**Background**

We supply steering sets to a large manufacturer of radio-controlled cars, which reopens our price every year. We need a digital servo: a small geared motor unit that turns a steering arm to the angle the receiver commands. Drivers correct the steering constantly, so it must reverse quickly and return to the same angle.

**Goals**

- At 6 V: 1.3 N m at stall, and 500 degrees a second unloaded (0.12 s for 60 degrees).
- A lasting pull of 23 N from a rod across the arm, 18.5 mm from the output axis. Shorter throws are wanted too.
- Travel of 90 degrees each way. A knock of up to 1.3 N m beyond that must not harm the position sensing.
- Free play at the arm of 1 degree at most.
- Mass of 65 g at most, with arm.
- A price of 30 euros ex works, at 30,000 a year.

**Constraints**

- The chassis opening is 41 x 21 mm, with a notch for the lead, 8 mm wide and 2 mm deep, in the middle of its output end. The output axis stands on the long centre line, 9.2 mm from the middle.
- Four rubber-bushed screws hold the unit on a 47.6 x 9.6 mm pattern, in seats of 4.7 mm.
- Room: 30 mm below the mounting face, 20 mm above it including the arm, and 60 mm along the unit.
- The output takes our existing arms: 23 teeth, 5.9 mm over the tips and 5.3 mm at the roots, with an M3 screw.
- The receiver gives 4.8 to 6 V and at most 3 A, through a three-way plug at 2.54 mm pitch with plus in the middle.
- Tracks are dusty. The unit is never immersed.
- The maker builds small precision gear drives. Its budget allows only straight-opening tools for the housing. Assembly is by hand, so pieces must go in along straight lines.

## Design

**A ratio caught between torque and speed**

The 21 mm opening sets the motor. Two 1.4 mm walls and some draft leave 17.2 mm inside, so the largest round motor is 17 mm. I take a bought coreless motor, 17 x 19 mm: 20,500 rpm, 2.2 ohm, 7.5 mN m at stall. An iron-cored motor is cheaper, but its heavier rotor answers small corrections more slowly.

About 7.3 mN m is left behind the lead and the bridge. With a gear efficiency of 0.75, stall torque needs a ratio of at least 1.3 / (0.0073 x 0.75) = 237. Speed allows at most 20,500 x 6 / 500 = 246. I choose 245, which gives 0.0073 x 245 x 0.75 = 1.34 N m. Only 0.04 N m is in hand, so friction matters everywhere.

**Four stages over an upright motor**

Laid across the case, a 19 mm motor does not fit in 17.2 mm. It stands upright at the end away from the output, under a 1.8 mm deck that carries the gears.

Three stages would need about 6.3 to 1 each. With a 10-tooth pinion of module 0.3 that means a 63-tooth wheel, 18.9 mm across, which is wider than the room. Four stages fit: 10:44, 12:45, 10:47 and 13:41, the last at module 0.4.

Gears 1 and 3 share one pin in the middle, which saves length. Gear 2 must then stand almost over the motor. A hood covers the motor pinion and carries gear 2's pin, and wheel 2 is a hat that fits over the hood. The hood's flat front stands 0.2 mm clear of wheel 1, which can therefore drop straight in.

**Tooth forces choose the metals**

With the losses shared evenly, the pinions push with about 5, 17, 70 and 176 N at stall.

- Stage 1: a brass pinion drives a moulded acetal wheel, which is light where speed is highest.
- Stage 2: a bronze pinion drives a brass wheel. Twelve teeth leave 0.675 mm of metal round the 1.8 mm bore, a full tooth depth. Ten would leave little more than half of that.
- Stages 3 and 4: flank pressure at stall is roughly 1,700 MPa, an estimate still to be tested. These gears are of 16MnCr5 with case-hardened teeth.

The machined gears are turned and hobbed. On gears 1 to 3 the pinion's teeth are turned down at one end and pressed into the wheel as splines, so no keys are needed.

The output gear, shaft, stop tab and spline are one metal injection moulding. All its features lie along one pull, so at this volume it avoids machining and joining a separate gear and shaft. Tapping, case-hardening, tumbling and the grinding of two bearing seats follow.

**Pins and bearings**

The middle pin carries 176 N at pinion 3 and 70 N at wheel 3. With both ends taken as free, its foot takes 88 N, and 88 x 5.8 mm / 0.554 mm3 gives about 920 MPa. Hardened 100Cr6 yields at about 1,700 MPa, so 1.78 mm carries a stall; fatigue from repeated stalls in both directions is to be tested. At 1.18 mm, the size of gear 2's pin, the stress would be 3.4 times as high. Brass bushes of 4 mm spread the load into the plastic: 158 N / (4 x 1.6 mm) = 24.7 MPa on the straight part of the seat in the cover.

The output overhangs its bearings. At stall a rod in the outer hole pulls 1.3 / 0.0185 = 70 N. Together with the tooth force, that puts up to 181 N on the upper bearing. A greased plain bush there would lose 0.10 x 181 N x 3 mm = 54 N mm, more than the margin in hand. Two bought MR106ZZ ball bearings carry the output. The other gears run greased on their pins, where ball bearings would cost too much.

**Reading the angle and surviving a knock**

A 5 kilohm potentiometer sits under the deck on the output's own axis, so it reads the output and not the motor. Its flats slide in a slot under the gear and take no thrust.

The controller's range ends at 90 degrees. At 96 degrees a tab on the output gear meets a solid lug in the cover, inside the potentiometer's 220 degrees in all. The faces overlap by 2.1 x 2.2 mm at a mean radius of 6.25 mm, so 1.3 N m gives 208 N, or 45 MPa.

**A case from straight-opening moulds**

Aluminium would carry heat away better. The three case pieces weigh an estimated 14 g in PA6-GF30; aluminium would double that and bring the servo to about 71 g. Mass and price both decide for moulded nylon.

Lid, middle case and cover split at two level seams with stepped rims. The opening for the lead lies on the lower seam, and the hood's window closes metal to metal in the mould, so no slide is needed. Drafted sides make the body 20.3 x 39.3 mm at its widest.

The arm is also PA6-GF30, with holes at 7.5, 13 and 18.5 mm. Its socket is 0.02 mm smaller than the spline, so that it does not rock.

**Board and wires**

The 0.8 mm board lies beside the motor, held between ribs above and posts on the lid. Stall current is 6 / 2.2 = 2.7 A. After 1 s of stall the program cuts the duty to a third, about 0.9 A. The motor then makes 0.9² x 2.2 = 1.8 W.

In a reversal at full speed the motor's own voltage adds to the supply and would take the current to about (6 + 6) / 2.2 = 5.5 A. The program therefore reads the speed from the wiper and begins the reversal with a duty of only (3 x 2.2 - 6) / 6 = 0.1. It raises the duty as the motor slows, so that the current stays at 3 A.

Two motor wires and three sensor wires have loops long enough to solder them with the board beside the case. The three-wire lead passes through a nitrile grommet. No wire crosses the moving output.

**Order of assembly and service**

The pins are pressed in from above. The potentiometer and motor enter from below; the motor's screws go in from above while the deck is bare. Gear 1, gear 2, the output and gear 3 drop on in that order, greased, and the cover follows. The board, grommet and lid close the bottom, and four 2 x 26 mm screws clamp the stack. The label, arm and arm screw come last.

With the lid off, two plated holes give access for programming. The output's slip-fit inner rings let the gears lift out by hand.

**Check against the brief**

- Stall torque 1.3 N m: to be tested. 1.34 N m is calculated without a fuse, and an efficiency below 0.73 or a fuse of more than 0.07 ohm would miss it.
- Speed 500 degrees a second: likely missed. The ratio gives 503 at the motor's unloaded speed; seal drag and starting time come off that. Against the drag the motor needs a faster winding of equal stall torque behind the fuse, to be worked out from the measured drag; the 3 A supply allows at most 3 / 2.73 = 1.1 times the speed. Running up a rotor of 3 g at about 5 mm radius costs roughly 0.003 x 0.005² x 2,150 rad/s / 0.0073 = 0.02 s, so from rest 60 degrees would even then take 60 / (1.1 x 503) + 0.02 = 0.13 s; whether the 0.12 s counts from rest must be settled with the buyer.
- Lasting pull 23 N: to be tested for motor heat, since nylon insulates. It needs 0.43 N m, a third of stall.
- Travel 90 degrees each way: met. Knock of 1.3 N m: stopped at 96 degrees with 45 MPa on the lug; to be tested.
- Free play 1 degree: to be tested. Tooth gaps add up to 0.41 degrees, and the estimate with pins and bearings is 0.9.
- Return to the same angle: not shown. The gap at the potentiometer's flats alone allows 0.01 / 1.12 = 0.009 rad, or 0.5 degrees; the buyer must be asked how much is allowed.
- Mass 65 g: estimated at 57 g, to be weighed.
- Price 30 euros: not costed; pieces, bought parts and labour must be priced at 30,000 a year before release. The moulded case, one-piece output, potentiometer and plain gear pins serve it.
- Opening and notch: met by the body, with at least 0.3 mm each side; the grommet, 7 mm wide, projects 2.2 mm from the end wall, into the notch, and ends at 19.7 + 2.2 = 21.9 of 22.5 mm from the middle. Whether the lead can bend past it as the unit goes in must be tried on a chassis; if not, the grommet's nose must be shortened. Right at the mounting face the blends under the ears add to the length. At 0.8 mm they pass, with 39.1 + 2 x 0.8 = 40.7 mm; at 1 mm they would miss the opening with 41.1 mm.
- Screw pattern, axis position and spline: met, with 4.7 mm seats at 47.6 x 9.6 mm, the axis 9.2 mm from the middle, and 23 teeth of 5.9 and 5.3 mm with an M3 thread.
- Room: met, with 26.6 mm below, 17.2 mm above and 52.8 mm along, or 57.4 mm when the arm points lengthways.
- Plug: met, with three ways at 2.54 mm and plus in the middle. Supply: met by calculation, with 2.7 A at stall and (6 + 0.1 x 6) / 2.2 = 3 A at the start of a reversal from full speed, where the program limits the duty. How much this slows reversals is to be tested.
- Dust: to be tested. An O-ring seals the shaft, but the seams have no gaskets.
- Straight-opening housing tools: met, as none of the three case pieces needs a slide.
- Hand assembly along straight lines: met, but eight wires are soldered by hand, which costs labour.

Two weaknesses remain. A stall with the rod in the inner hole pulls 173 N and puts up to 380 N on the upper bearing, about 1.8 times its static rating. Since shorter throws are wanted, that bearing and its seat in the cover must be enlarged. And only the program, which is not part of this design, protects the motor from burning out. At 6 x 2.7 = 16 W in a nylon case that could start a fire, so the plus line needs a resettable fuse that trips on a lasting stall even if the program hangs. Its resistance comes off the stall torque: motor, lead and bridge have 2.2 x 7.5 / 7.3 = 2.26 ohm, and a fuse of 0.1 ohm, common at this size, would leave 1.34 x 2.26 / 2.36 = 1.28 N m. The new winding must make up for that, which has to be worked out with the fuse chosen.

**A motor that can overheat and run slow, and a bearing too small**

The model below still lacks the fuse, the faster winding and the larger bearing. All three hold up its release.

design.py (build123d, millimetres) builds the pieces and their assembly, and ends with product, the parts list, where each made piece names the folder of its shop programs. Its other words: bodies: what moves as one, the first standing still; joins: how the copies of a body hold; joints: a tree, each at 0 in the pose drawn; stops: copies that meet at the end of a range; couples: gears, screws, belts and cables; cables: drawn only; order: each copy with the way it comes from, and how far; show: about six seconds of the product at work; yearly: how many are made in a year; spec: the ratings, loads, sizes and flows of such a product; drives: what moves each axis; tools: tool points with their payload. Part 1 of 2:

FILE: design.py
"""Standard-size digital servo for radio-controlled cars: coreless motor, four spur stages, potentiometer feedback."""

from math import acos, cos, pi, radians, sin, tan
from typing import NamedTuple

from build123d import *


# ---- Case. The deck lies in the upper seam; heights in the middle case, the cover and the train count from it.
CASE_W, CASE_L, CASE_R = 20, 39, 1.6
DECK_Z = 22
LID_H = 3.2
MIDDLE_H = DECK_Z - LID_H
DRAFT = 0.5
SLOPE = tan(radians(DRAFT))
FOOT = MIDDLE_H * SLOPE  # what the draft adds to each side at the lower seam
SEAM_BREAK = 0.15
LEAD_IN, BREAK = 0.3, 0.1
WALL = 1.4
DECK_T = 1.8
ROOM_W, ROOM_L, ROOM_CORNER = CASE_W - 2 * WALL, CASE_L - 2 * WALL, 5.1
RIM_H, RIM_T, RIM_PLAY = 1.2, 1, 0.05  # stepped rims that locate cover and lid
CASE_SCREWS = [(i * 7.7, j * 17.2) for j in (-1, 1) for i in (-1, 1)]
CASE_SCREW_D, CASE_SCREW_L, CASE_SCREW_HEAD_D, CASE_SCREW_HEAD_H = 2, 26, 3.4, 0.9
CASE_SCREW_CLEAR, CASE_SCREW_PILOT, CASE_SCREW_PILOT_H = 2.2, 1.7, 6

# ---- Bottom lid
LID_FLOOR, LID_RIM_T, LID_RIM_H, NOTCH_WALL = 1, 1, 0.8, 0.8
LID_CHAMFER = 0.5
NOTCH, NOTCH_H = 4.2, 1

# ---- Gear cover
EAR_Z, EAR_T, EAR_SPAN, EAR_TIP_W, EAR_R, EAR_BLEND = 4.6, 2.6, 52.8, 19.4, 1.3, 0.8
EAR_TOP = EAR_Z + EAR_T
MOUNT_X, MOUNT_Y, MOUNT_D, THROAT_W = 9.6, 47.6, 4.7, 3.2  # standard servo mount, for rubber bushes
RIB_T, RIB_TIP_H, RIB_COVE, STEP_COVE = 1.3, 0.8, 0.4, 0.7
STEP_W, STEP_Z = 19, 8.5
LEDGE_W, LEDGE_Y, LEDGE_Z = 18.1, -19, 10
ROOF_W, ROOF_Z, ROOF_FOOT_Y, ROOF_FRONT_Y = 17.6, 13.5, -15.2, -12.9
ROOF_T = 1.2
EDGE_R = 0.3
DRUM_D = 18.8
GROOVES, GROOVE_H, SPINE_W = [(6.5, 7.2), (8.6, 9.8), (11, 12.2), (13.4, 14.6)], 0.3, 4.4
TOWER_D, TOWER_Z, CROWN_D, CROWN_Z, DISH_D, DISH_Z = 13, 14.8, 11.8, 15.3, 10.4, 15.15
LABEL_W, LABEL_L, LABEL_T, LABEL_R, LABEL_Y, LABEL_PLAY = 16.6, 8.7, 0.1, 0.6, -8, 0.1
ATTIC_W, ATTIC_Z = 15.4, 6.4  # the narrower upper part of the gear chamber


# ---- Gear train: 20 degree involute spur gears, 245 to 1
class Gear(NamedTuple):
    module: float
    teeth: int
    shift: float
    backlash: float = 0.02

    @property
    def pitch_d(self):
        return self.module * self.teeth

    @property
    def tip_d(self):
        return self.pitch_d + 2 * self.module * (1 + self.shift)

    @property
    def root_d(self):
        return self.tip_d - 4.5 * self.module


def centres(driver, wheel):
    return (driver.pitch_d + wheel.pitch_d) / 2


def ratio(driver, wheel):
    return wheel.teeth / driver.teeth


PRESSURE_ANGLE = 20
MOTOR_PINION, WHEEL_1 = Gear(0.3, 10, 0.4), Gear(0.3, 44, -0.4, backlash=0.04)
PINION_1, WHEEL_2 = Gear(0.3, 12, 0.5), Gear(0.3, 45, -0.5)  # 12 teeth leave a rim of a full tooth depth round the middle pin
PINION_2, WHEEL_3 = Gear(0.3, 10, 0.4), Gear(0.3, 47, -0.4)
PINION_3, OUTPUT_WHEEL = Gear(0.4, 13, 0.4), Gear(0.4, 41, -0.4)

OUTPUT_Y = 9.2
MIDDLE_Y = OUTPUT_Y - centres(PINION_3, OUTPUT_WHEEL)  # gears 1 and 3
MOTOR_Y = MIDDLE_Y - centres(MOTOR_PINION, WHEEL_1)
GEAR_2_Y = MIDDLE_Y - centres(PINION_2, WHEEL_3)  # behind the motor's axis, so that wheel 1 drops past the hood

# Both pins stand fast in the middle case; the gears run greased on them
# The steel pinions' bores are too small to hone: they are reamed, and stopped off when the teeth are hardened
MIDDLE_BORE, SHORT_BORE, PIN_PLAY, PIN_CHAMFER = 1.8, 1.2, 0.02, 0.2
MIDDLE_PIN_D, SHORT_PIN_D = MIDDLE_BORE - PIN_PLAY, SHORT_BORE - PIN_PLAY
MIDDLE_PIN_L, SHORT_PIN_L, SHORT_PIN_Z = 14, 9.3, 3.1
BUSH_SEAT_D, DECK_BUSH_L, FLANGE_D, FLANGE_T, MIDDLE_BUSH_L, BUSH_CHAMFER = 4, 2, 4.8, 0.3, 2.4, 0.15
BUSH_BOSS_D, PIN_BOSS_D = 6.6, 4
PRESS, POST_PRESS, BUSH_PRESS, WHEEL_1_PRESS = 0.02, 0.01, 0.03, 0.04  # interference in metal; of the short pin, the bushes and pinion 1 in plastic

# Heights in the train. Each pin's gears float 0.15 in all; faces that pass each other stand FACE_GAP apart
END_PLAY, FACE_GAP, THRUST_CONE = 0.05, 0.4, 0.2
WHEEL_1_B, WHEEL_2_B, WHEEL_3_B, OUTPUT_B = 1.3, 1.5, 2.2, 3.6
MOTOR_PINION_Z, MOTOR_PINION_L = 0.1, 1.8
GEAR_1_Z = FLANGE_T + END_PLAY
WHEEL_2_Z = GEAR_1_Z + WHEEL_1_B + FACE_GAP
GEAR_3_Z = WHEEL_2_Z + WHEEL_2_B + FACE_GAP
OUTPUT_TOP = GEAR_3_Z - END_PLAY + OUTPUT_B  # upper face of the output gear and of wheel 2's hub
WHEEL_3_Z = OUTPUT_TOP + FACE_GAP
TRAIN_TOP = WHEEL_3_Z + WHEEL_3_B
BOSS_Z = TRAIN_TOP + FACE_GAP  # underside of the bosses in the cover
MIDDLE_BUSH_Z = TRAIN_TOP + END_PLAY
WHEEL_2_H, WHEEL_2_WEB, WHEEL_2_HUB_D, WHEEL_2_HOLLOW_D = OUTPUT_TOP - WHEEL_2_Z, 1.8, 9.3, 7.7
SEAT_1_D, SEAT_2_D, SEAT_3_D = 3.9, 3.3, 5.5  # the pinions' teeth are turned down to these and serve as splines
PINION_2_SEAT_L = WHEEL_2_WEB + THRUST_CONE
PINION_2_Z, PINION_2_TOP = OUTPUT_TOP - PINION_2_SEAT_L, BOSS_Z - 2 * END_PLAY
PINION_1_L, PINION_2_L, PINION_3_L = GEAR_3_Z - END_PLAY - GEAR_1_Z, PINION_2_TOP - PINION_2_Z, TRAIN_TOP - GEAR_3_Z
HOOD_D, HOOD_H, HOOD_ROOM_D, HOOD_ROOM_H, HOOD_POST_D = 7.2, 3.6, 4.5, 2.3, 4.4  # carries the short pin over the motor pinion
HOOD_TOP, HOOD_FRONT = PINION_2_Z - END_PLAY, MIDDLE_Y - WHEEL_1.tip_d / 2 - 0.2

# ---- Output
BEARING_BORE, BEARING_D, BEARING_B = 6, 10, 3  # MR106ZZ
INNER_RING_D, OUTER_RING_BORE, SHIELD_INSET = 7.2, 8.8, 0.2
# Each bearing is pressed in by its outer ring, away from the train; both inner rings are slip fits
RING_PRESS, COVER_RING_PRESS, POST_PLAY, JOURNAL_PLAY, OUTPUT_FLOAT = 0.006, 0.02, 0.02, 0.01, 0.1
OUTPUT_Z = 2  # underside of the output gear and of the lower bearing
OUTPUT_FACE = OUTPUT_TOP - OUTPUT_Z
OUTPUT_HUB_D, OUTPUT_HUB_H = 14, OUTPUT_FACE - OUTPUT_B
SHOULDER_D, SHOULDER_H, JOURNAL_H, OUTPUT_H = 6.8, BOSS_Z - OUTPUT_Z, 13.5, 16.5
SPLINE_TEETH, SPLINE_D, SPLINE_ROOT_D, SPLINE_LAND = 23, 5.9, 5.3, 0.15
SPLINE_CHAMFER, SPLINE_GRIP = 0.3, 0.02  # the horn is a push fit, without rock
SLOT_PLAY, SLOT_L, SLOT_H = 0.01, 4.2, 3  # slides on the potentiometer's flats: it turns them and passes on no thrust
THREAD_D, THREAD_PITCH, THREAD_DRILL, THREAD_H, THREAD_DRILL_H = 3, 0.5, 2.5, 6, 7.5
TRAVEL, OVERTRAVEL = 90, 6  # the controller's range each way, and the further angle to the hard stops
TAB_R, TAB_ANGLE = 7.3, 30  # the stop on the output gear
LUG_R, LUG_X, LUG_T = 5.2, 8.3, 3  # the stops in the cover
UPPER_BEARING_Z = BOSS_Z + OUTPUT_FLOAT
O_RING_CORD, GLAND_D, GLAND_H, SHAFT_HOLE_D = 0.8, 7.25, 1.05, 6.3  # keeps grease in and dust out; the case is not watertight
DECK_RIB_T, DECK_RIB_H = 1, 1.5

# ---- Horn
HORN_L, HORN_W, HORN_T, HORN_H, HORN_ANGLE = 43.5, 11, 2.8, 6.2, -29
HORN_HOLE_D, HORN_HOLES = 1.5, [7.5, 13, 18.5]
RECESS_D, RECESS_H = 6.7, 2.3
HORN_HUB_D, SOCKET_H, HORN_BORE = 8.5, 2.9, 3.2
HORN_Z = OUTPUT_Z + OUTPUT_H - SOCKET_H
HORN_SCREW_HEAD_D, HORN_SCREW_HEAD_H, HORN_SCREW_ANGLE = 5.5, 2, 25
DIMPLE_D, DIMPLE_R = 0.8, 1.7
HORN_SCREW_L = 6

# ---- Motor: coreless, 17 x 19
MOTOR_D, MOTOR_L, MOTOR_SHAFT_D, MOTOR_PILOT_D, MOTOR_PILOT_H, MOTOR_PLAY = 17, 19, 1.5, 5, 1.2, 0.05
MOTOR_SCREW_X, MOTOR_SCREW_D, MOTOR_SCREW_L, MOTOR_SCREW_CLEAR, MOTOR_THREAD_H = 5.5, 1.6, 4, 1.8, 2.8
MOTOR_FLANGE_T, MOTOR_CAP_T, MOTOR_CAN_T, MAGNET_D, MAGNET_L, COIL_T, AIR_GAP = 3.2, 1.2, 1.2, 12, 10.5, 0.8, 0.25
MOTOR_TAG_X, MOTOR_TAG_REACH, MOTOR_TAG_Z = 3, 9.6, 1.2
VOLTS, MOTOR_OHMS = 6, 2.2
POCKET_T, WINDOW_W, WINDOW_H, BAY_Y = 1, 9, 2.5, -3.5

# ---- Potentiometer
POT_W, POT_H, POT_PILOT_D, POT_PILOT_H = 10, 4.7, 4.5, 1.2
POT_SHAFT_D, POT_FLATS, POT_SHAFT_TOP, POT_SHAFT_HOLE = 3, 2, 7.8, 3.3
POT_Z = -DECK_T - 0.1
POT_EAR_Y, POT_EAR_T, POT_BOSS_D = 7.2, 0.8, 3.8
POT_SCREW_D, POT_SCREW_L, POT_SCREW_PILOT, POT_SCREW_PILOT_H = 1.7, 5, 1.4, 4.8
POT_TAG_X, POT_TAG_PITCH, POT_TAG_L = 4, 2, 1.5

# ---- Board, centred on the output's axis; its height counts from the floor
BOARD_Z, BOARD_T, BOARD_W, BOARD_FRONT, BOARD_BACK = 6.8, 0.8, 17.2, -9, 8.9
BOARD_RESTS, REST_T = [-7, 2], 1.4
LEAD_PADS = [(2.2, 5.6), (0, 5.6), (-2.2, 5.6)]  # signal, plus, ground
MOTOR_PADS = [(-MOTOR_TAG_X, -6.2), (MOTOR_TAG_X, -6.2)]
POT_PADS = [(6.4, 0.4), (6.4, 2), (6.4, 3.6)]  # ground, wiper, 3.3 V
PROBE_PADS = [(-4.2, 0), (-2.8, -0.3)]  # programming clock and data, plated through so that probes reach them from the lid's side
LEAD_HOLE, POT_HOLE, PROBE_HOLE = 0.8, 0.6, 0.4
# Service loops, so that the board can lie beside the case for soldering: (x, y) on the board and heading
POT_LOOP = [((1, 7.3), (-1, 0)), ((-2.5, 3.8), (0, -1)), ((-2.5, -1.8), (0, -1)), ((2, -6.2), (1, 0)), ((6.4, -1.8), (0, 1))]
POT_LOOP_Z, POT_LOOP_STEP = 9.8, 0.8
MOTOR_LOOP = [((6.9, -1.2), (0, 1)), ((3.7, 2), (-1, 0)), ((0.5, -1.2), (0, -1)), ((1.1, -3.1), (0.55, -0.85))]
MOTOR_LOOP_Z = 3.3

# ---- Lead
WIRE_D = 1.2
WIRE_GRIP = 0.2  # the grommet's slot is this much smaller than the lead and takes its pull
GROMMET_W, GROMMET_H, GROMMET_LIP, GROMMET_FLANGE_T, GROMMET_NOSE, GROMMET_SQUEEZE = 6, 3.2, 0.5, 0.8, 2.2, 0.1
PLUG_W, PLUG_L, PLUG_T, PLUG_PITCH, PLUG_KEY = 7.9, 14, 2.6, 2.54, 0.7  # three-way receiver plug
PLUG_AT = (-9, 37, PLUG_T / 2)
LEAD_PATH = [((0.6, 31.5, 9.1), (-0.1, 1, 1), (-0.9, 0.55, -0.6)), ((0.3, 37.5, 11.2), (0, 1, -0.1), (-0.8, -0.1, -0.9)),
             ((0.5, 44.5, 9.8), (0, 1, -0.1), (-0.75, -0.1, -0.95)), ((0.5, 51, 9.5), (0, 1, -0.1), (-0.75, -0.1, -0.95)),
             ((-3.5, 58, 5.2), (-0.7, 0, -0.8), (0, -1.2, 0)), ((-7.6, 51, 0.7), (-0.1, -1, 0), (1.2, 0, 0.2))]

UP = (Align.CENTER, Align.CENTER, Align.MIN)
DOWN = (Align.CENTER, Align.CENTER, Align.MAX)


def level(z):
    return Plane.XY.offset(z)


def polar(radius, angle):
    return radius * cos(angle), radius * sin(angle)


def flank_angle(gear, radius):
    """Half of the angle that a tooth fills at this radius."""
    alpha = radians(PRESSURE_ANGLE)
    roll = acos(min(1, gear.pitch_d / 2 * cos(alpha) / radius))
    at_pitch = (pi / 2 + 2 * gear.shift * tan(alpha) - gear.backlash / gear.module) / gear.teeth
    return at_pitch + (tan(alpha) - alpha) - (tan(roll) - roll)


def gear_sketch(gear, top_d=None, inset=0):
    """Involute teeth, one of them on +x. top_d cuts their tips down; inset shrinks the outline for a press fit."""
    root, tip = gear.root_d / 2, (top_d or gear.tip_d) / 2
    base = max(root, gear.pitch_d / 2 * cos(radians(PRESSURE_ANGLE)))
    pitch = 2 * pi / gear.teeth
    with BuildSketch() as sketch:
        with BuildLine():
            for k in range(gear.teeth):
                def on_flank(radius, side, k=k):
                    return polar(radius - inset, k * pitch + side * (flank_angle(gear, radius) - inset / radius))

                for side in (-1, 1):
                    if root < base:
                        Line(on_flank(root, side), on_flank(base, side))
                    ThreePointArc(*[on_flank(r, side) for r in (base, (base + tip) / 2, tip)])
                ThreePointArc(on_flank(tip, -1), on_flank(tip, 0), on_flank(tip, 1))
                ThreePointArc(on_flank(root, 1), polar(root - inset, (k + 0.5) * pitch), on_flank(root, -1, k + 1))
        make_face()
    return sketch.sketch


def spline_sketch(play=0, turn=0):
    """The serration that joins output and horn."""
    corners, pitch = [], 2 * pi / SPLINE_TEETH
    root, tip = (SPLINE_ROOT_D + play) / 2, (SPLINE_D + play) / 2
    for k in range(SPLINE_TEETH):
        at, top, foot = radians(turn) + k * pitch, SPLINE_LAND / 2 / tip, pitch / 2 - SPLINE_LAND / 2 / root
        corners += [polar(root, at - foot), polar(tip, at - top), polar(tip, at + top), polar(root, at + foot)]
    with BuildSketch() as sketch:
        Polygon(*corners, align=None)
    return sketch.sketch


def room_sketch(grow=0, front=None):
    """The inside of the case in plan, its corners left full for the screws; front cuts it short."""
    x, y, corner = ROOM_W / 2 + grow, ROOM_L / 2 + grow, ROOM_CORNER + 0.6 * grow
    half = [(x - corner, -y), (x, corner - y)] if front is None else [(x, front)]
    half += [(x, y - corner), (x - corner, y)]
    with BuildSketch() as sketch:
        Polygon(*half, *[(-u, v) for u, v in reversed(half)], align=None)
    return sketch.sketch


def round_body(profile):
    """A solid about z from its (diameter, z) corners."""
    with BuildPart() as body:
        with BuildSketch(Plane.XZ):
            Polygon(*[(d / 2, z) for d, z in profile], align=None)
        revolve(axis=Axis.Z)
    return body.part


def lead_in_hole(diameter, depth, lead_in=0.15):
    """A flat-bottomed hole from z = 0 down, chamfered at its mouth."""
    return round_body([(0, 0), (diameter + 2 * lead_in, 0), (diameter, -2 * lead_in), (diameter, -depth), (0, -depth)])


def cove_sketch(width, radius):
    """The blends at both feet of an upright wall of this width that stands on the ears."""
    with BuildSketch() as sketch:
        with Locations((0, EAR_TOP)):
            Rectangle(width + 2 * radius, radius, align=(Align.CENTER, Align.MIN))
        with Locations((-width / 2 - radius, EAR_TOP + radius), (width / 2 + radius, EAR_TOP + radius)):
            Circle(radius, mode=Mode.SUBTRACT)
    return sketch.sketch


def lead_notch(grow=0):
    """The opening for the grommet, centred on the lower seam."""
    with BuildSketch() as sketch:
        RectangleRounded(GROMMET_W + 2 * grow, GROMMET_H + 2 * grow, 1 + grow)
    return sketch.sketch


def lead_slot():
    """The grommet's passage for the three wires."""
    with BuildSketch() as sketch:
        SlotOverall(3 * WIRE_D - WIRE_GRIP, WIRE_D - WIRE_GRIP)
    return sketch.sketch


def lead_opening(z):
    """The grommet's notch through the end wall, with the seam at this height."""
    with BuildPart() as opening:
        extrude(Plane((0, CASE_L / 2 + WALL, z), x_dir=(1, 0, 0), z_dir=(0, -1, 0)) * lead_notch(), amount=3 * WALL)
    return opening.part


def pinion_room():
    """The seat of the motor's pilot in the deck, and the room for its pinion under the hood."""
    seat = MOTOR_PILOT_D + MOTOR_PLAY
    return round_body([(0, -DECK_T), (seat + 0.6, -DECK_T), (seat, 0.3 - DECK_T), (seat, 0), (HOOD_ROOM_D, HOOD_ROOM_H), (0, HOOD_ROOM_H)])


# ======== Case ========
def make_bottom_lid():
    width, length = CASE_W + 2 * FOOT, CASE_L + 2 * FOOT
    with BuildPart() as lid:
        with BuildSketch(level(LID_H)):
            RectangleRounded(width, length, CASE_R + FOOT)
        extrude(amount=-LID_H, taper=1)
        chamfer(lid.edges().group_by(Axis.Z)[0], LID_CHAMFER)
        chamfer(lid.edges().group_by(Axis.Z)[-1], SEAM_BREAK)
        # Corner notches for the screw heads
        with BuildSketch():
            with GridLocations(width, length, 2, 2):
                RectangleRounded(2 * NOTCH, 2 * NOTCH, 1.8)
        extrude(amount=NOTCH_H, mode=Mode.SUBTRACT)
        with Locations(*CASE_SCREWS):
            Cylinder(CASE_SCREW_CLEAR / 2, LID_H, align=UP, mode=Mode.SUBTRACT)
        # Tray, clear of the notches
        with BuildSketch(level(LID_FLOOR)):
            add(room_sketch(FOOT))
            with GridLocations(width, length, 2, 2):
                RectangleRounded(2 * (NOTCH + NOTCH_WALL), 2 * (NOTCH + NOTCH_WALL), 1.8 + NOTCH_WALL, mode=Mode.SUBTRACT)
            with Locations((0, MOTOR_Y)):
                Circle(MOTOR_D / 2 + 0.15)
        extrude(amount=LID_H, mode=Mode.SUBTRACT)
        # Rims that enter the middle case, and posts that carry the board
        rim_x = ROOM_W / 2 + FOOT - RIM_PLAY
        rim_front, rim_back = BAY_Y + RIM_PLAY, ROOM_L / 2 - ROOM_CORNER
        with Locations((0, (rim_front + rim_back) / 2, LID_FLOOR)):
            with GridLocations(2 * rim_x, 0, 2, 1):
                Box(2 * LID_RIM_T, rim_back - rim_front, LID_H - LID_FLOOR, align=UP)
        with BuildSketch(level(LID_H)):
            with Locations((0, (rim_front + rim_back) / 2)):
                with GridLocations(2 * rim_x - LID_RIM_T, 0, 2, 1):
                    Rectangle(LID_RIM_T, rim_back - rim_front)
        extrude(amount=LID_RIM_H, taper=DRAFT)
        with BuildSketch(level(LID_H + LID_RIM_H)):
            with Locations(*[(0, OUTPUT_Y + y) for y in BOARD_RESTS]):
                with GridLocations(2 * rim_x - LID_RIM_T, 0, 2, 1):
                    Rectangle(LID_RIM_T - 2 * LID_RIM_H * SLOPE, 2 * REST_T)
        extrude(amount=BOARD_Z - LID_H - LID_RIM_H, taper=DRAFT)
        chamfer([e for e in lid.edges().group_by(Axis.Z)[-1] if abs(e.center().X) > rim_x - BREAK], LEAD_IN)
        add(lead_opening(LID_H), mode=Mode.SUBTRACT)
    return lid.part


def make_middle_case():
    hollow_h = MIDDLE_H - DECK_T
    pocket_r = MOTOR_D / 2 + MOTOR_PLAY
    with BuildPart() as case:
        with BuildSketch():
            RectangleRounded(CASE_W, CASE_L, CASE_R)
        extrude(amount=-MIDDLE_H, taper=-DRAFT)
        chamfer(case.edges().group_by(Axis.Z)[-1], SEAM_BREAK)
        # Bay for board and potentiometer, and the motor's pocket with a window for its wires
        extrude(level(-MIDDLE_H) * room_sketch(FOOT, BAY_Y), amount=hollow_h, taper=DRAFT, mode=Mode.SUBTRACT)
        with BuildPart():
            with Locations((0, MOTOR_Y, -MIDDLE_H)):
                Cone(pocket_r + POCKET_T, pocket_r + POCKET_T + hollow_h * SLOPE, hollow_h, align=UP)
            split(bisect_by=Plane.XZ.offset(1 - BAY_Y), keep=Keep.BOTTOM)
        with Locations((0, MOTOR_Y, -MIDDLE_H)):
            Cone(pocket_r + hollow_h * SLOPE, pocket_r, hollow_h, align=UP, mode=Mode.SUBTRACT)
        with Locations((0, MOTOR_Y + pocket_r, -MIDDLE_H)):
            Box(WINDOW_W, 4, WINDOW_H, align=UP, mode=Mode.SUBTRACT)
        # Ribs that the board bears on
        with BuildSketch(level(BOARD_Z + BOARD_T - DECK_Z)):
            with Locations(*[(0, OUTPUT_Y + y) for y in BOARD_RESTS]):
                with GridLocations(ROOM_W, 0, 2, 1):
                    Rectangle(REST_T, RIM_T)
        extrude(amount=DECK_Z - DECK_T - BOARD_Z - BOARD_T, taper=-DRAFT)
        # Bosses for the potentiometer
        ear_z = POT_Z - POT_H + POT_EAR_T
        with BuildSketch(level(ear_z)):
            with Locations((0, OUTPUT_Y)):
                SlotOverall(2 * POT_EAR_Y + POT_BOSS_D + 1.4, POT_BOSS_D, rotation=90)
                Rectangle(POT_W, POT_W + 0.6, mode=Mode.SUBTRACT)
        extrude(amount=-DECK_T - ear_z, taper=-DRAFT)
        with Locations((0, OUTPUT_Y - POT_EAR_Y, ear_z), (0, OUTPUT_Y + POT_EAR_Y, ear_z)):
            Cylinder(POT_SCREW_PILOT / 2, POT_SCREW_PILOT_H, align=UP, mode=Mode.SUBTRACT)
        # Rim that enters the cover
        with BuildSketch():
            add(room_sketch(-RIM_PLAY))
            add(room_sketch(-RIM_PLAY - RIM_T), mode=Mode.SUBTRACT)
        extrude(amount=RIM_H, taper=DRAFT)
        chamfer(case.faces().sort_by(Axis.Z)[-1].outer_wire().edges(), LEAD_IN)
        # Post for the lower bearing, braced to the sides; the potentiometer's shaft passes through it
        with Locations((0, OUTPUT_Y)):
            Box(ROOM_W - RIM_T, DECK_RIB_T, DECK_RIB_H, align=UP)
            journal, top = BEARING_BORE - POST_PLAY, OUTPUT_Z + BEARING_B - BREAK
            add(round_body([(0, 0), (SHOULDER_D + 0.2, 0), (SHOULDER_D, OUTPUT_Z), (journal, OUTPUT_Z), (journal, top - 0.3), (journal - 0.6, top), (0, top)]))
            seat, seat_top = POT_PILOT_D + 0.05, POT_Z + POT_PILOT_H + 0.2
            add(round_body([(0, -DECK_T), (seat + 0.6, -DECK_T), (seat, 0.3 - DECK_T), (seat, seat_top), (POT_SHAFT_HOLE + 0.15, seat_top), (POT_SHAFT_HOLE, top), (0, top)]), mode=Mode.SUBTRACT)
        # Hood over the motor pinion, with the post for the short pin; its flat front lies outside wheel 1
        with BuildPart():
            with Locations((0, GEAR_2_Y)):
                add(round_body([(0, 0), (HOOD_D, 0), (HOOD_D - 0.1, HOOD_H), (HOOD_POST_D, HOOD_H), (HOOD_POST_D - 0.1, HOOD_TOP), (0, HOOD_TOP)]))
            split(bisect_by=Plane.XZ.offset(-HOOD_FRONT).rotated((DRAFT, 0, 0)))
        with Locations((0, MOTOR_Y)):
            add(pinion_room(), mode=Mode.SUBTRACT)
        with Locations((-MOTOR_SCREW_X, MOTOR_Y), (MOTOR_SCREW_X, MOTOR_Y)):
            Cylinder(MOTOR_SCREW_CLEAR / 2, DECK_T, align=DOWN, mode=Mode.SUBTRACT)
        # Seats of the deck bush and the short pin
        with Locations((0, MIDDLE_Y)):
            add(lead_in_hole(BUSH_SEAT_D, DECK_T, BREAK), mode=Mode.SUBTRACT)
        with Locations((0, GEAR_2_Y, HOOD_TOP)):
            add(lead_in_hole(SHORT_PIN_D - POST_PRESS, HOOD_TOP - SHORT_PIN_Z), mode=Mode.SUBTRACT)
        with Locations(*CASE_SCREWS):
            Cone(CASE_SCREW_CLEAR / 2 + FOOT, CASE_SCREW_CLEAR / 2, MIDDLE_H, align=DOWN, mode=Mode.SUBTRACT)
        add(lead_opening(-MIDDLE_H), mode=Mode.SUBTRACT)
    return case.part


def make_gear_cover():
    ceiling = ROOF_Z - ROOF_T
    with BuildPart() as cover:
        # Skirt, blending into the ears
        with BuildSketch():
            RectangleRounded(CASE_W, CASE_L, CASE_R)
        extrude(amount=EAR_Z - EAR_BLEND, taper=-DRAFT)
        chamfer(cover.edges().group_by(Axis.Z)[0], SEAM_BREAK)
        for angle in (0, 30, 60, 90):
            z = EAR_Z - EAR_BLEND * (1 - sin(radians(angle)))
            with BuildSketch(level(z)):
                RectangleRounded(CASE_W + 2 * z * SLOPE, CASE_L + 2 * z * SLOPE + 2 * EAR_BLEND * (1 - cos(radians(angle))), CASE_R + z * SLOPE)
        loft(ruled=True)
        # Ears with their open seats
        side = [(EAR_TIP_W / 2, -EAR_SPAN / 2), (CASE_W / 2 + EAR_Z * SLOPE, -CASE_L / 2)]
        side += [(x, -y) for x, y in reversed(side)]
        with BuildSketch(level(EAR_Z)) as ears:
            Polygon(*side, *[(-x, -y) for x, y in side], align=None)
            fillet([v for v in ears.vertices() if abs(v.Y) > CASE_L / 2 + 1], EAR_R)
        extrude(amount=EAR_T, taper=DRAFT)
        with BuildSketch(level(EAR_Z)):
            with GridLocations(MOUNT_X, MOUNT_Y, 2, 2):
                Circle(MOUNT_D / 2)
            with GridLocations(MOUNT_X, MOUNT_Y + MOUNT_D, 2, 2):
                Rectangle(THROAT_W, MOUNT_D)
        extrude(amount=EAR_T, taper=-DRAFT, mode=Mode.SUBTRACT)
        # Step
        with BuildSketch(level(EAR_TOP)):
            RectangleRounded(STEP_W, CASE_L, 0.5)
        extrude(amount=STEP_Z - EAR_TOP, taper=1)
        fillet(cover.edges().group_by(Axis.Z)[-1], EDGE_R)
        fillet(cover.faces().filter_by(Plane.XY).filter_by_position(Axis.Z, EAR_TOP - 0.01, EAR_TOP + 0.01)[0].inner_wires()[0].edges(), EDGE_R)
        # Ledge and roof, with sloping front and sides
        with BuildPart() as roof:
            with BuildSketch(Plane.YZ):
                Polygon((LEDGE_Y, STEP_Z), (OUTPUT_Y, STEP_Z), (OUTPUT_Y, ROOF_Z), (ROOF_FRONT_Y, ROOF_Z), (ROOF_FOOT_Y, LEDGE_Z), (LEDGE_Y + 0.1, LEDGE_Z), align=None)
            extrude(amount=CASE_W, both=True)
            with BuildSketch(Plane.XZ):
                Polygon((-LEDGE_W / 2, STEP_Z), (LEDGE_W / 2, STEP_Z), (ROOF_W / 2, ROOF_Z), (-ROOF_W / 2, ROOF_Z), align=None)
            extrude(amount=CASE_L, both=True, mode=Mode.INTERSECT)
            fillet([e for e in roof.edges() if e.center().Z > STEP_Z + 0.1 and abs(e.center().Y - OUTPUT_Y) > 0.2], EDGE_R)
        # Drum over the output gear, ring grooves either side of a plain spine, and the tower
        with Locations((0, OUTPUT_Y)):
            add(round_body([(0, EAR_TOP), (DRUM_D, EAR_TOP), (DRUM_D - 0.2, ROOF_Z), (0, ROOF_Z)]))
        with BuildSketch(level(ROOF_Z - GROOVE_H)):
            with Locations((0, OUTPUT_Y)):
                for inner, outer in reversed(GROOVES):
                    Circle(outer)
                    Circle(inner, mode=Mode.SUBTRACT)
                Rectangle(SPINE_W, CASE_L, align=(Align.CENTER, Align.MAX), mode=Mode.SUBTRACT)
            with Locations((0, LABEL_Y)):
                Rectangle(2 * CASE_W, LABEL_L + 1, mode=Mode.SUBTRACT)
        extrude(amount=GROOVE_H, mode=Mode.SUBTRACT)
        for diameter, foot, top in ((TOWER_D, ROOF_Z, TOWER_Z), (CROWN_D, TOWER_Z, CROWN_Z)):
            with BuildSketch(level(foot)):
                with Locations((0, OUTPUT_Y)):
                    Circle(diameter / 2)
            extrude(amount=top - foot, taper=1)
            fillet(cover.edges().group_by(Axis.Z)[-1], EDGE_R)
        with Locations((0, OUTPUT_Y, DISH_Z)):
            Cone(DISH_D / 2 - BREAK, DISH_D / 2, CROWN_Z - DISH_Z, align=UP, mode=Mode.SUBTRACT)
        with BuildSketch(level(ROOF_Z)):
            with Locations((0, LABEL_Y)):
                RectangleRounded(LABEL_W + 2 * LABEL_PLAY, LABEL_L + 2 * LABEL_PLAY, LABEL_R + LABEL_PLAY)
        extrude(amount=-LABEL_T, mode=Mode.SUBTRACT)
        # A rib on each ear, and the blends at the feet of ribs and step
        with BuildPart() as ribs:
            tip, root = EAR_SPAN / 2 - 0.05, -LEDGE_Y - 0.6
            with BuildSketch(Plane.YZ):
                Polygon((root, EAR_TOP), (tip, EAR_TOP), (tip, EAR_TOP + RIB_TIP_H), (root, LEDGE_Z), align=None)
            extrude(amount=RIB_T / 2, both=True)
            fillet([e for e in ribs.edges() if e.center().Z > EAR_TOP + RIB_TIP_H + 0.1 and e.center().Y > root + 0.1], EDGE_R)
            extrude(Plane.XZ.offset(-tip) * cove_sketch(RIB_T, RIB_COVE), amount=tip - root)
            mirror(about=Plane.XZ)
        extrude(Plane.YZ * cove_sketch(CASE_L - BREAK, STEP_COVE), amount=STEP_W / 2 - STEP_COVE / 2, both=True)
        # Gear chamber: full width below, narrower under the steps and the roof
        extrude(room_sketch(), amount=ATTIC_Z, taper=DRAFT, mode=Mode.SUBTRACT)
        chamfer(cover.faces().sort_by(Axis.Z)[0].inner_wires()[0].edges(), LEAD_IN)
        with BuildSketch(level(ATTIC_Z)):
            add(room_sketch((ATTIC_W - ROOM_W) / 2))
            with Locations((0, OUTPUT_Y)):
                Rectangle(ROOM_W, ROOM_L, align=(Align.CENTER, Align.MIN), mode=Mode.SUBTRACT)
                Circle(ATTIC_W / 2)
        extrude(amount=LEDGE_Z - ROOF_T - ATTIC_Z, mode=Mode.SUBTRACT)
        with Locations((0, OUTPUT_Y)):
            wheel_room = OUTPUT_WHEEL.tip_d / 2 + 0.2
            Cone(wheel_room + WHEEL_3_Z * SLOPE, wheel_room, WHEEL_3_Z, align=UP, mode=Mode.SUBTRACT)
        with BuildPart(mode=Mode.SUBTRACT):
            half = ATTIC_W / 2 - 0.1
            for z, front, x, corner in ((LEDGE_Z - ROOF_T, ROOF_FOOT_Y + 0.6, half, 2.2), (ceiling, ROOF_FRONT_Y + 0.6, half - 0.1, 1)):
                with BuildSketch(level(z)):
                    with BuildLine():
                        Polyline((-x, OUTPUT_Y), (-x, front + corner), (corner - x, front), (x - corner, front), (x, front + corner), (x, OUTPUT_Y))
                        ThreePointArc((x, OUTPUT_Y), (0, OUTPUT_Y + x), (-x, OUTPUT_Y))
                    make_face()
            loft()
        # Solid lugs between side walls and bearing boss; the output's tab meets them face to face
        face = radians(90 - TRAVEL - OVERTRAVEL - TAB_ANGLE / 2)
        (x, inner_y), outer_y = polar(LUG_R, face), LUG_X * tan(face)
        with BuildSketch(level(WHEEL_3_Z)):
            with Locations((0, OUTPUT_Y)):
                Polygon((x, inner_y), (x, inner_y - LUG_T), (LUG_X, outer_y - LUG_T), (LUG_X, outer_y), align=None)
            mirror(about=Plane.YZ)
        extrude(amount=ceiling - WHEEL_3_Z, dir=(0, 0, 1), taper=-DRAFT)
        # Seat of the upper bearing, and above it the O-ring's gland, which the bearing closes
        with Locations((0, OUTPUT_Y, ceiling)):
            Cylinder(BEARING_D / 2 + ROOF_T, ceiling - BOSS_Z, align=DOWN)
        seat, shoulder = BEARING_D - COVER_RING_PRESS, UPPER_BEARING_Z + BEARING_B
        with Locations((0, OUTPUT_Y)):
            add(round_body([(0, BOSS_Z), (seat + 0.4, BOSS_Z), (seat, BOSS_Z + LEAD_IN), (seat, shoulder), (OUTER_RING_BORE, shoulder),
                            (OUTER_RING_BORE, shoulder + BREAK), (GLAND_D + 0.4, shoulder + BREAK), (GLAND_D, shoulder + LEAD_IN), (GLAND_D, shoulder + GLAND_H),
                            (SHAFT_HOLE_D, shoulder + GLAND_H), (SHAFT_HOLE_D, CROWN_Z), (0, CROWN_Z)]), mode=Mode.SUBTRACT)
        # Seats of the middle bush and the short pin
        bush_top = MIDDLE_BUSH_Z + MIDDLE_BUSH_L
        for y, boss, bore in ((MIDDLE_Y, BUSH_BOSS_D, BUSH_SEAT_D), (GEAR_2_Y, PIN_BOSS_D, SHORT_BORE)):
            with Locations((0, y, BOSS_Z)):
                Cylinder(boss / 2, ceiling - BOSS_Z, align=UP)
            with Locations(Location((0, y, BOSS_Z), (180, 0, 0))):
                add(lead_in_hole(bore, bush_top - BOSS_Z), mode=Mode.SUBTRACT)
        # Pilot holes for the case screws
        with Locations(*[Location((x, y, 0), (180, 0, 0)) for x, y in CASE_SCREWS]):
            add(lead_in_hole(CASE_SCREW_PILOT, CASE_SCREW_PILOT_H, 0.25), mode=Mode.SUBTRACT)
    return cover.part


def make_label():
    with BuildPart() as label:
        with BuildSketch():
            RectangleRounded(LABEL_W, LABEL_L, LABEL_R)
        extrude(amount=LABEL_T)
    return label.part


def make_grommet():
    """Along y from the inner face of the end wall."""
    def station(y):
        return Plane.XZ.offset(-y)

    with BuildPart() as grommet:
        extrude(station(0) * lead_notch(GROMMET_LIP), amount=GROMMET_FLANGE_T)
        extrude(station(WALL) * lead_notch(GROMMET_SQUEEZE), amount=WALL)
        extrude(station(WALL) * lead_notch(GROMMET_LIP), amount=-GROMMET_FLANGE_T)
        extrude(station(WALL + GROMMET_FLANGE_T) * lead_notch(), amount=GROMMET_FLANGE_T - GROMMET_NOSE, taper=6)
        with BuildSketch(station(0)):
            add(lead_slot())
        extrude(amount=WALL + GROMMET_NOSE, both=True, mode=Mode.SUBTRACT)
    return grommet.part


def make_horn():
    with BuildPart() as horn:
        with BuildSketch(level(HORN_H - HORN_T)):
            SlotOverall(HORN_L, HORN_W)
        extrude(amount=HORN_T, taper=DRAFT)
        fillet(horn.edges().group_by(Axis.Z)[-1], 0.2)
        with BuildSketch(level(HORN_H - HORN_T)):
            Circle(HORN_HUB_D / 2)
        extrude(amount=HORN_T - HORN_H, taper=1)
        fillet([e for e in horn.edges().filter_by(GeomType.CIRCLE) if abs(e.radius - HORN_HUB_D / 2) < 0.01], 0.6)
        extrude(spline_sketch(-SPLINE_GRIP), amount=SOCKET_H, mode=Mode.SUBTRACT)
        Cone(SPLINE_D / 2 + 0.15, SPLINE_ROOT_D / 2 - 0.15, 0.6, align=UP, mode=Mode.SUBTRACT)
        with Locations((0, 0, HORN_H)):
            CounterBoreHole(HORN_BORE / 2, RECESS_D / 2, RECESS_H)
            with Locations(*[(side * r, 0) for r in HORN_HOLES for side in (-1, 1)]):
                Hole(HORN_HOLE_D / 2)
    return horn.part


# ======== Gear train
def pinion_profile(gear, length, seat_d=None, seat_l=0):
    """(diameter, z) of a pinion's outside from z = 0 up; the seat for its wheel lies at the top.
    Both ends are coned to below the root: the teeth slide into mesh, and only a plain ring takes thrust."""
    end_d = gear.root_d - BREAK
    seat = [(gear.tip_d, length - seat_l), (seat_d, length - seat_l)] if seat_d else []
    return [(end_d, 0), (gear.tip_d, THRUST_CONE), *seat, (seat_d or gear.tip_d, length - THRUST_CONE), (end_d, length)]


def pinion(gear, length, bore, seat_d=None, seat_l=0, mouth=None):
    """mouth is the height of the end that goes on the pin first, where the bore has its lead-in."""
    with BuildPart() as part:
        add(round_body([(0, 0), *pinion_profile(gear, length, seat_d, seat_l), (0, length)]))
        extrude(gear_sketch(gear, gear.tip_d + 0.02), amount=length, mode=Mode.INTERSECT)
        Hole(bore / 2)
        if mouth is not None:
            chamfer([e for e in part.edges().filter_by(GeomType.CIRCLE) if abs(e.radius - bore / 2) < 0.01 and abs(e.center().Z - mouth) < 0.01], LEAD_IN)
    return part.part


def wheel_seat(gear, seat_d, press=PRESS):
    """The hole in a wheel for its pinion's stub teeth."""
    return gear_sketch(gear, seat_d, press / 2)


def make_motor_pinion():
    return pinion(MOTOR_PINION, MOTOR_PINION_L, MOTOR_SHAFT_D - PRESS)


def make_pinion_1():
    return pinion(PINION_1, PINION_1_L, MIDDLE_BORE, SEAT_1_D, WHEEL_1_B, mouth=PINION_1_L)


def make_pinion_2():
    return pinion(PINION_2, PINION_2_L, SHORT_BORE, SEAT_2_D, PINION_2_SEAT_L, mouth=PINION_2_L)


def make_pinion_3():
    return pinion(PINION_3, PINION_3_L, MIDDLE_BORE, SEAT_3_D, WHEEL_3_B, mouth=0)


def make_wheel_1():
    with BuildPart() as wheel:
        extrude(gear_sketch(WHEEL_1), amount=WHEEL_1_B)
        extrude(wheel_seat(PINION_1, SEAT_1_D, WHEEL_1_PRESS), amount=WHEEL_1_B, mode=Mode.SUBTRACT)
    return wheel.part


def make_wheel_2():
    """A hat that covers the hood."""
    with BuildPart() as wheel:
        extrude(gear_sketch(WHEEL_2), amount=WHEEL_2_B)
        Cylinder(WHEEL_2_HUB_D / 2, WHEEL_2_H, align=UP)
        chamfer(wheel.edges().group_by(Axis.Z)[-1], 2 * BREAK)
        Cylinder(WHEEL_2_HOLLOW_D / 2, WHEEL_2_H - WHEEL_2_WEB, align=UP, mode=Mode.SUBTRACT)
        extrude(wheel_seat(PINION_2, SEAT_2_D), amount=WHEEL_2_H, mode=Mode.SUBTRACT)
    return wheel.part


def make_wheel_3():
    with BuildPart() as wheel:
        extrude(gear_sketch(WHEEL_3), amount=WHEEL_3_B)
        extrude(wheel_seat(PINION_3, SEAT_3_D), amount=WHEEL_3_B, mode=Mode.SUBTRACT)
    return wheel.part


def spline_end():
    with BuildPart() as end:
        extrude(level(JOURNAL_H) * spline_sketch(turn=HORN_ANGLE), amount=OUTPUT_H - JOURNAL_H)
        add(round_body([(0, JOURNAL_H), (SPLINE_D + 0.2, JOURNAL_H), (SPLINE_D + 0.2, OUTPUT_H - SPLINE_CHAMFER - 0.2),
                        (SPLINE_ROOT_D - 0.2, OUTPUT_H), (0, OUTPUT_H)]), mode=Mode.INTERSECT)
    return end.part


def make_output_gear():
    """Teeth, stop tab, spline and slot all lie along the mould's pull."""
    journal, seat = BEARING_BORE - JOURNAL_PLAY, BEARING_D - RING_PRESS
    floor = BEARING_B + SHIELD_INSET
    with BuildPart() as gear:
        extrude(level(OUTPUT_HUB_H) * Rot(0, 0, 90) * gear_sketch(OUTPUT_WHEEL), amount=OUTPUT_B)
        add(round_body([(0, 0), (OUTPUT_HUB_D, 0), (OUTPUT_HUB_D, OUTPUT_FACE - 1), (SHOULDER_D, OUTPUT_FACE - 1), (SHOULDER_D - 0.05, SHOULDER_H), (journal, SHOULDER_H),
                        (journal, JOURNAL_H - LEAD_IN), (SPLINE_D + 0.02, JOURNAL_H), (0, JOURNAL_H)]))
        add(spline_end())
        with BuildSketch(level(OUTPUT_FACE)):
            with BuildLine():
                tab_end = CenterArc((0, 0), TAB_R, 90 - TAB_ANGLE / 2, TAB_ANGLE)
                Polyline(tab_end @ 1, (0, 0), tab_end @ 0)
            make_face()
        extrude(amount=TRAIN_TOP - OUTPUT_TOP, taper=DRAFT)
        # Seat of the lower bearing, relieved over its inner ring
        add(round_body([(0, 0), (seat + 0.4, 0), (seat, LEAD_IN), (seat, BEARING_B), (OUTER_RING_BORE, BEARING_B), (OUTER_RING_BORE, floor), (0, floor)]), mode=Mode.SUBTRACT)
        with BuildSketch(level(floor)):
            SlotOverall(SLOT_L, POT_FLATS + SLOT_PLAY, rotation=90)
        extrude(amount=SLOT_H, mode=Mode.SUBTRACT)
        chamfer(gear.faces().filter_by(Plane.XY).filter_by_position(Axis.Z, floor - 0.01, floor + 0.01)[0].inner_wires()[0].edges(), LEAD_IN)
        with Locations((0, 0, OUTPUT_H)):
            CounterBoreHole(THREAD_DRILL / 2, THREAD_D / 2, THREAD_H, THREAD_DRILL_H)
    return gear.part


def pin(diameter, length):
    with BuildPart() as part:
        Cylinder(diameter / 2, length, align=UP)
        chamfer(part.edges().filter_by(GeomType.CIRCLE), PIN_CHAMFER)
    return part.part


def make_middle_pin():
    return pin(MIDDLE_PIN_D, MIDDLE_PIN_L)


def make_short_pin():
    return pin(SHORT_PIN_D, SHORT_PIN_L)


def bush_profile(length, flanged=False):
    """(diameter, z) of a bush's outside, from its thrust face to the chamfered end that goes in first."""
    outside = BUSH_SEAT_D + BUSH_PRESS
    foot = [(FLANGE_D, 0), (FLANGE_D, FLANGE_T), (outside, FLANGE_T)] if flanged else [(outside, 0)]
    return [*foot, (outside, length - BUSH_CHAMFER), (outside - 2 * BUSH_CHAMFER, length)]


def bush(profile, bore):
    """Knurled outside, to hold in plastic; the pin enters by the lead-in in its thrust face."""
    return round_body([(bore + 2 * LEAD_IN, 0), *profile, (bore, profile[-1][1]), (bore, LEAD_IN)])


def make_deck_bush():
    """Grips the foot of the middle pin."""
    return bush(bush_profile(DECK_BUSH_L, flanged=True), MIDDLE_PIN_D - PRESS)


def make_middle_bush():
    """Slides over the head of the middle pin."""
    return bush(bush_profile(MIDDLE_BUSH_L), MIDDLE_BORE)


def make_control_board():
    with BuildPart() as board:
        with BuildSketch():
            Polygon(*board_outline(), align=None)
            with Locations(*LEAD_PADS, *MOTOR_PADS):
                Circle(LEAD_HOLE / 2, mode=Mode.SUBTRACT)
            with Locations(*POT_PADS):
                Circle(POT_HOLE / 2, mode=Mode.SUBTRACT)
            with Locations(*PROBE_PADS):
                Circle(PROBE_HOLE / 2, mode=Mode.SUBTRACT)
        extrude(amount=BOARD_T)
    return board.part


def board_outline(inset=0):
    x, back, corner = BOARD_W / 2 - inset, BOARD_BACK - inset, ROOM_CORNER - 0.55 * inset
    half = [(x, BOARD_FRONT + inset), (x, back - corner), (x - corner, back)]
    return half + [(-u, v) for u, v in reversed(half)]


# ======== Bought parts ========
def make_motor_stator():
    """Can, flange, central magnet and brush cap."""
    bore, room = MOTOR_SHAFT_D + 0.04, MOTOR_D - 2 * MOTOR_CAN_T
    magnet_end = -MOTOR_FLANGE_T - MAGNET_L
    with BuildPart() as stator:
        add(round_body([(bore, MOTOR_PILOT_H), (MOTOR_PILOT_D - 0.4, MOTOR_PILOT_H), (MOTOR_PILOT_D, MOTOR_PILOT_H - 0.2), (MOTOR_PILOT_D, 0), (MOTOR_D - 0.8, 0), (MOTOR_D, -0.4),
                        (MOTOR_D, -MOTOR_L), (0, -MOTOR_L), (0, MOTOR_CAP_T - MOTOR_L), (room, MOTOR_CAP_T - MOTOR_L), (room, -MOTOR_FLANGE_T),
                        (MAGNET_D, -MOTOR_FLANGE_T), (MAGNET_D, magnet_end), (bore, magnet_end)]))
        with GridLocations(2 * MOTOR_SCREW_X, 0, 2, 1):
            Cylinder(MOTOR_SCREW_D / 2, MOTOR_THREAD_H, align=DOWN, mode=Mode.SUBTRACT)
        with Locations((0, MOTOR_TAG_REACH - 1, MOTOR_TAG_Z - MOTOR_L)):
            with GridLocations(2 * MOTOR_TAG_X, 0, 2, 1):
                Box(1.4, 2, 0.3)
    return stator.part


def make_motor_rotor():
    """Shaft, commutator and cup winding.."""
    coil = MAGNET_D + 2 * AIR_GAP
    top, lip, plate = DECK_T + MOTOR_PINION_Z + MOTOR_PINION_L, -MOTOR_FLANGE_T - 0.4, -MOTOR_FLANGE_T - MAGNET_L - BREAK
    end = MOTOR_CAP_T - MOTOR_L + BREAK
    return round_body([(0, top), (MOTOR_SHAFT_D - 2 * BREAK, top), (MOTOR_SHAFT_D, top - LEAD_IN), (MOTOR_SHAFT_D, plate), (coil, plate), (coil, lip), (coil + 2 * COIL_T, lip),
                       (coil + 2 * COIL_T, plate - 1.4), (3, plate - 1.4), (3, end), (0, end)])


def make_pot_body():
    """z = 0 is its top face.."""
    with BuildPart() as body:
        with BuildSketch():
            RectangleRounded(POT_W, POT_W, 1)
        extrude(amount=-POT_H)
        Cylinder(POT_PILOT_D / 2, POT_PILOT_H, align=UP)
        with BuildSketch(level(-POT_H)):
            SlotCenterToCenter(2 * POT_EAR_Y, 3.2, rotation=90)
            with GridLocations(0, 2 * POT_EAR_Y, 1, 2):
                Circle(POT_SCREW_D / 2 + 0.1, mode=Mode.SUBTRACT)
        extrude(amount=POT_EAR_T)
        with Locations((POT_TAG_X, 0, -POT_H)):
            with GridLocations(0, POT_TAG_PITCH, 1, 3):
                Box(0.3, 1, POT_TAG_L, align=DOWN)
        add(pot_rotor(0.04), mode=Mode.SUBTRACT)
    return body.part


def pot_rotor(play=0):
    shaft, disc = POT_SHAFT_D + play, POT_W - 2 + play
    return round_body([(0, -3 - play), (disc, -3 - play), (disc, play - 1.5), (shaft, play - 1.5), (shaft, POT_SHAFT_TOP - POT_Z - 0.7),
                       (shaft - 1.4, POT_SHAFT_TOP - POT_Z), (0, POT_SHAFT_TOP - POT_Z)])


def make_pot_shaft():
    """Wiper disc and shaft with two flats.."""
    with BuildPart() as shaft:
        add(pot_rotor())
        with Locations((0, 0, OUTPUT_Z + BEARING_B - POT_Z)):
            with GridLocations(POT_FLATS + 1, 0, 2, 1):
                Box(1, POT_SHAFT_D, SLOT_H + 1, align=UP, mode=Mode.SUBTRACT)
    return shaft.part


def make_inner_ring():
    return round_body([(BEARING_BORE, 0), (INNER_RING_D, 0), (INNER_RING_D, BEARING_B), (BEARING_BORE, BEARING_B)])


def make_outer_ring():
    """With balls and shields as one band."""
    low, high, inside = SHIELD_INSET, BEARING_B - SHIELD_INSET, INNER_RING_D + 0.06
    return round_body([(OUTER_RING_BORE, 0), (BEARING_D, 0), (BEARING_D, BEARING_B), (OUTER_RING_BORE, BEARING_B), (OUTER_RING_BORE, high),
                       (inside, high), (inside, low), (OUTER_RING_BORE, low)])


def make_o_ring():
    with BuildPart() as ring:
        Torus((BEARING_BORE + O_RING_CORD) / 2, O_RING_CORD / 2)
    return ring.part

def pan_screw(diameter, length, head_d, head_h, point=0.2):
    """Pan head with a cross recess; z = 0 is the face under the head."""
    with BuildPart() as screw:
        with BuildSketch(Plane.XZ):
            with BuildLine():
                Polyline((0, head_h), (0, -length), (diameter / 3, -length), (diameter / 2, point - length), (diameter / 2, 0), (head_d / 2, 0), (head_d / 2, 0.55 * head_h))
                ThreePointArc((head_d / 2, 0.55 * head_h), (0.42 * head_d, 0.76 * head_h), (0.3 * head_d, 0.9 * head_h))
                ThreePointArc((0.3 * head_d, 0.9 * head_h), (0.15 * head_d, 0.975 * head_h), (0, head_h))
            make_face()
        revolve(axis=Axis.Z)
        for plane in (Plane.XZ, Plane.YZ):
            with BuildSketch(plane):
                Polygon((-0.1 * head_d, 0.15 * head_h), (0.1 * head_d, 0.15 * head_h), (0.33 * head_d, head_h), (-0.33 * head_d, head_h), align=None)
            extrude(amount=0.07 * head_d, both=True, mode=Mode.SUBTRACT)
        with Locations((0, 0, head_h)):
            Cone(0.08 * head_d, 0.19 * head_d, 0.8 * head_h, align=DOWN, mode=Mode.SUBTRACT)
    return screw.part


def make_horn_screw():
    """The dimple in its head marks a JIS recess and metric thread."""
    with BuildPart() as screw:
        add(pan_screw(THREAD_D, HORN_SCREW_L, HORN_SCREW_HEAD_D, HORN_SCREW_HEAD_H))
        with Locations((*polar(DIMPLE_R, -pi / 4), HORN_SCREW_HEAD_H)):
            Sphere(DIMPLE_D / 2, mode=Mode.SUBTRACT)
    return screw.part


def make_case_screw():
    return pan_screw(CASE_SCREW_D, CASE_SCREW_L, CASE_SCREW_HEAD_D, CASE_SCREW_HEAD_H, point=1)


def make_motor_screw():
    return pan_screw(MOTOR_SCREW_D, MOTOR_SCREW_L, 3.2, 1.3)


def make_pot_screw():
    return pan_screw(POT_SCREW_D, POT_SCREW_L, 3.2, 1.4, point=1.3)


def make_plug():
    """Along y from the end where the wires enter."""
    with BuildPart() as plug:
        with BuildSketch(Plane.XZ) as section:
            Rectangle(PLUG_W, PLUG_T)
            chamfer(section.vertices().group_by(Axis.Y)[0], PLUG_KEY)
        extrude(amount=-PLUG_L)
        with BuildSketch(Plane.XZ.offset(-PLUG_L)):
            with GridLocations(PLUG_PITCH, 0, 3, 1):
                Rectangle(1, 1)
        extrude(amount=6, mode=Mode.SUBTRACT)
        with Locations((0, PLUG_L / 2, PLUG_T / 2)):
            with GridLocations(PLUG_PITCH, 0, 3, 1):
                Box(1.5, 2.5, 0.5, align=DOWN, mode=Mode.SUBTRACT)
    return plug.part


def on_deck(y, z, x=0, turn=0, flip=False):
    return Location((x, y, DECK_Z + z), (180 if flip else 0, 0, turn))


if __name__ == "__main__":
    inner_ring, outer_ring = make_inner_ring(), make_outer_ring()
    case_screw, motor_screw, pot_screw = make_case_screw(), make_motor_screw(), make_pot_screw()
    assembly = Compound(children=[
        on_deck(0, 0) * make_middle_case(),  # Middle case-1
        on_deck(0, 0) * make_gear_cover(),  # Gear cover-1
        Location() * make_bottom_lid(),  # Bottom lid-1
        *[Location((x, y, NOTCH_H), (180, 0, 0)) * case_screw for x, y in CASE_SCREWS],  # Case screw
        on_deck(LABEL_Y, ROOF_Z - LABEL_T) * make_label(),  # Label-1
        on_deck(MOTOR_Y, -DECK_T) * make_motor_stator(),  # Motor stator-1
        on_deck(MOTOR_Y, -DECK_T) * make_motor_rotor(),  # Motor rotor-1
        *[on_deck(MOTOR_Y, 0, side * MOTOR_SCREW_X) * motor_screw for side in (-1, 1)],  # Motor screw
        on_deck(MOTOR_Y, MOTOR_PINION_Z) * make_motor_pinion(),  # Motor pinion-1
        on_deck(MIDDLE_Y, FLANGE_T, flip=True) * make_deck_bush(),  # Deck bush-1
        on_deck(MIDDLE_Y, MIDDLE_BUSH_Z) * make_middle_bush(),  # Middle bush-1
        on_deck(MIDDLE_Y, FLANGE_T - DECK_BUSH_L) * make_middle_pin(),  # Middle pin-1
        on_deck(GEAR_2_Y, SHORT_PIN_Z) * make_short_pin(),  # Short pin-1
        on_deck(MIDDLE_Y, GEAR_1_Z) * make_wheel_1(),  # Wheel 1-1
        on_deck(MIDDLE_Y, GEAR_1_Z + PINION_1_L, flip=True) * make_pinion_1(),  # Pinion 1-1
        on_deck(GEAR_2_Y, WHEEL_2_Z, turn=-90) * make_wheel_2(),  # Wheel 2-1
        on_deck(GEAR_2_Y, PINION_2_TOP, turn=90, flip=True) * make_pinion_2(),  # Pinion 2-1
        on_deck(MIDDLE_Y, WHEEL_3_Z, turn=90) * make_wheel_3(),  # Wheel 3-1
        on_deck(MIDDLE_Y, GEAR_3_Z, turn=90) * make_pinion_3(),  # Pinion 3-1
        on_deck(OUTPUT_Y, OUTPUT_Z) * make_output_gear(),  # Output gear-1
        *[on_deck(OUTPUT_Y, z) * inner_ring for z in (OUTPUT_Z, UPPER_BEARING_Z)],  # Bearing inner ring
        *[on_deck(OUTPUT_Y, z) * outer_ring for z in (OUTPUT_Z, UPPER_BEARING_Z)],  # Bearing outer ring
        on_deck(OUTPUT_Y, UPPER_BEARING_Z + BEARING_B + GLAND_H - O_RING_CORD / 2) * make_o_ring(),  # O-ring-1
        on_deck(OUTPUT_Y, HORN_Z, turn=HORN_ANGLE) * make_horn(),  # Horn-1
        on_deck(OUTPUT_Y, HORN_Z + HORN_H - RECESS_H, turn=HORN_SCREW_ANGLE) * make_horn_screw(),  # Horn screw-1
        on_deck(OUTPUT_Y, POT_Z) * make_pot_body(),  # Potentiometer body-1
        on_deck(OUTPUT_Y, POT_Z) * make_pot_shaft(),  # Potentiometer shaft-1
        *[on_deck(OUTPUT_Y + side * POT_EAR_Y, POT_Z - POT_H, flip=True) * pot_screw for side in (-1, 1)],  # Potentiometer screw
        Location((0, OUTPUT_Y, BOARD_Z)) * make_control_board(),  # Control board-1
        Location((0, ROOM_L / 2 + FOOT, LID_H)) * make_grommet(),  # Grommet-1
        Location(PLUG_AT, (0, 0, 180)) * make_plug(),  # Plug-1
    ])


def made(folder, material, finish):
    return {"folder": folder, "material": material, "finish": finish}


def thread(diameter, pitch, length, x=0, male=True):
    return {"male": male, "d": diameter, "pitch": pitch, "from": [x, 0, 0], "to": [x, 0, -length]}


def wire(diameter, finish, *points):
    return {"d": diameter, "finish": finish, "through": [["case", list(at), list(way)] for at, way in points]}


def lead_wire(k, finish):
    """From the board through the grommet to the plug; k is 0 for the signal, 1 for plus, 2 for ground."""
    (pad_x, pad_y), x, wall_y = LEAD_PADS[k], (1 - k) * WIRE_D, ROOM_L / 2 + FOOT
    return wire(WIRE_D, finish,
                ((pad_x, OUTPUT_Y + pad_y, BOARD_Z), (0, 0, -1)),
                ((x, wall_y, LID_H), (0, 1, 0)),
                ((x, wall_y + WALL + GROMMET_NOSE, LID_H), (0, 1, 0)),
                *[(Vector(at) + k * Vector(step), way) for at, way, step in LEAD_PATH],
                (Vector(PLUG_AT) + Vector((k - 1) * PLUG_PITCH, 0, 0), (0, -1, 0)))
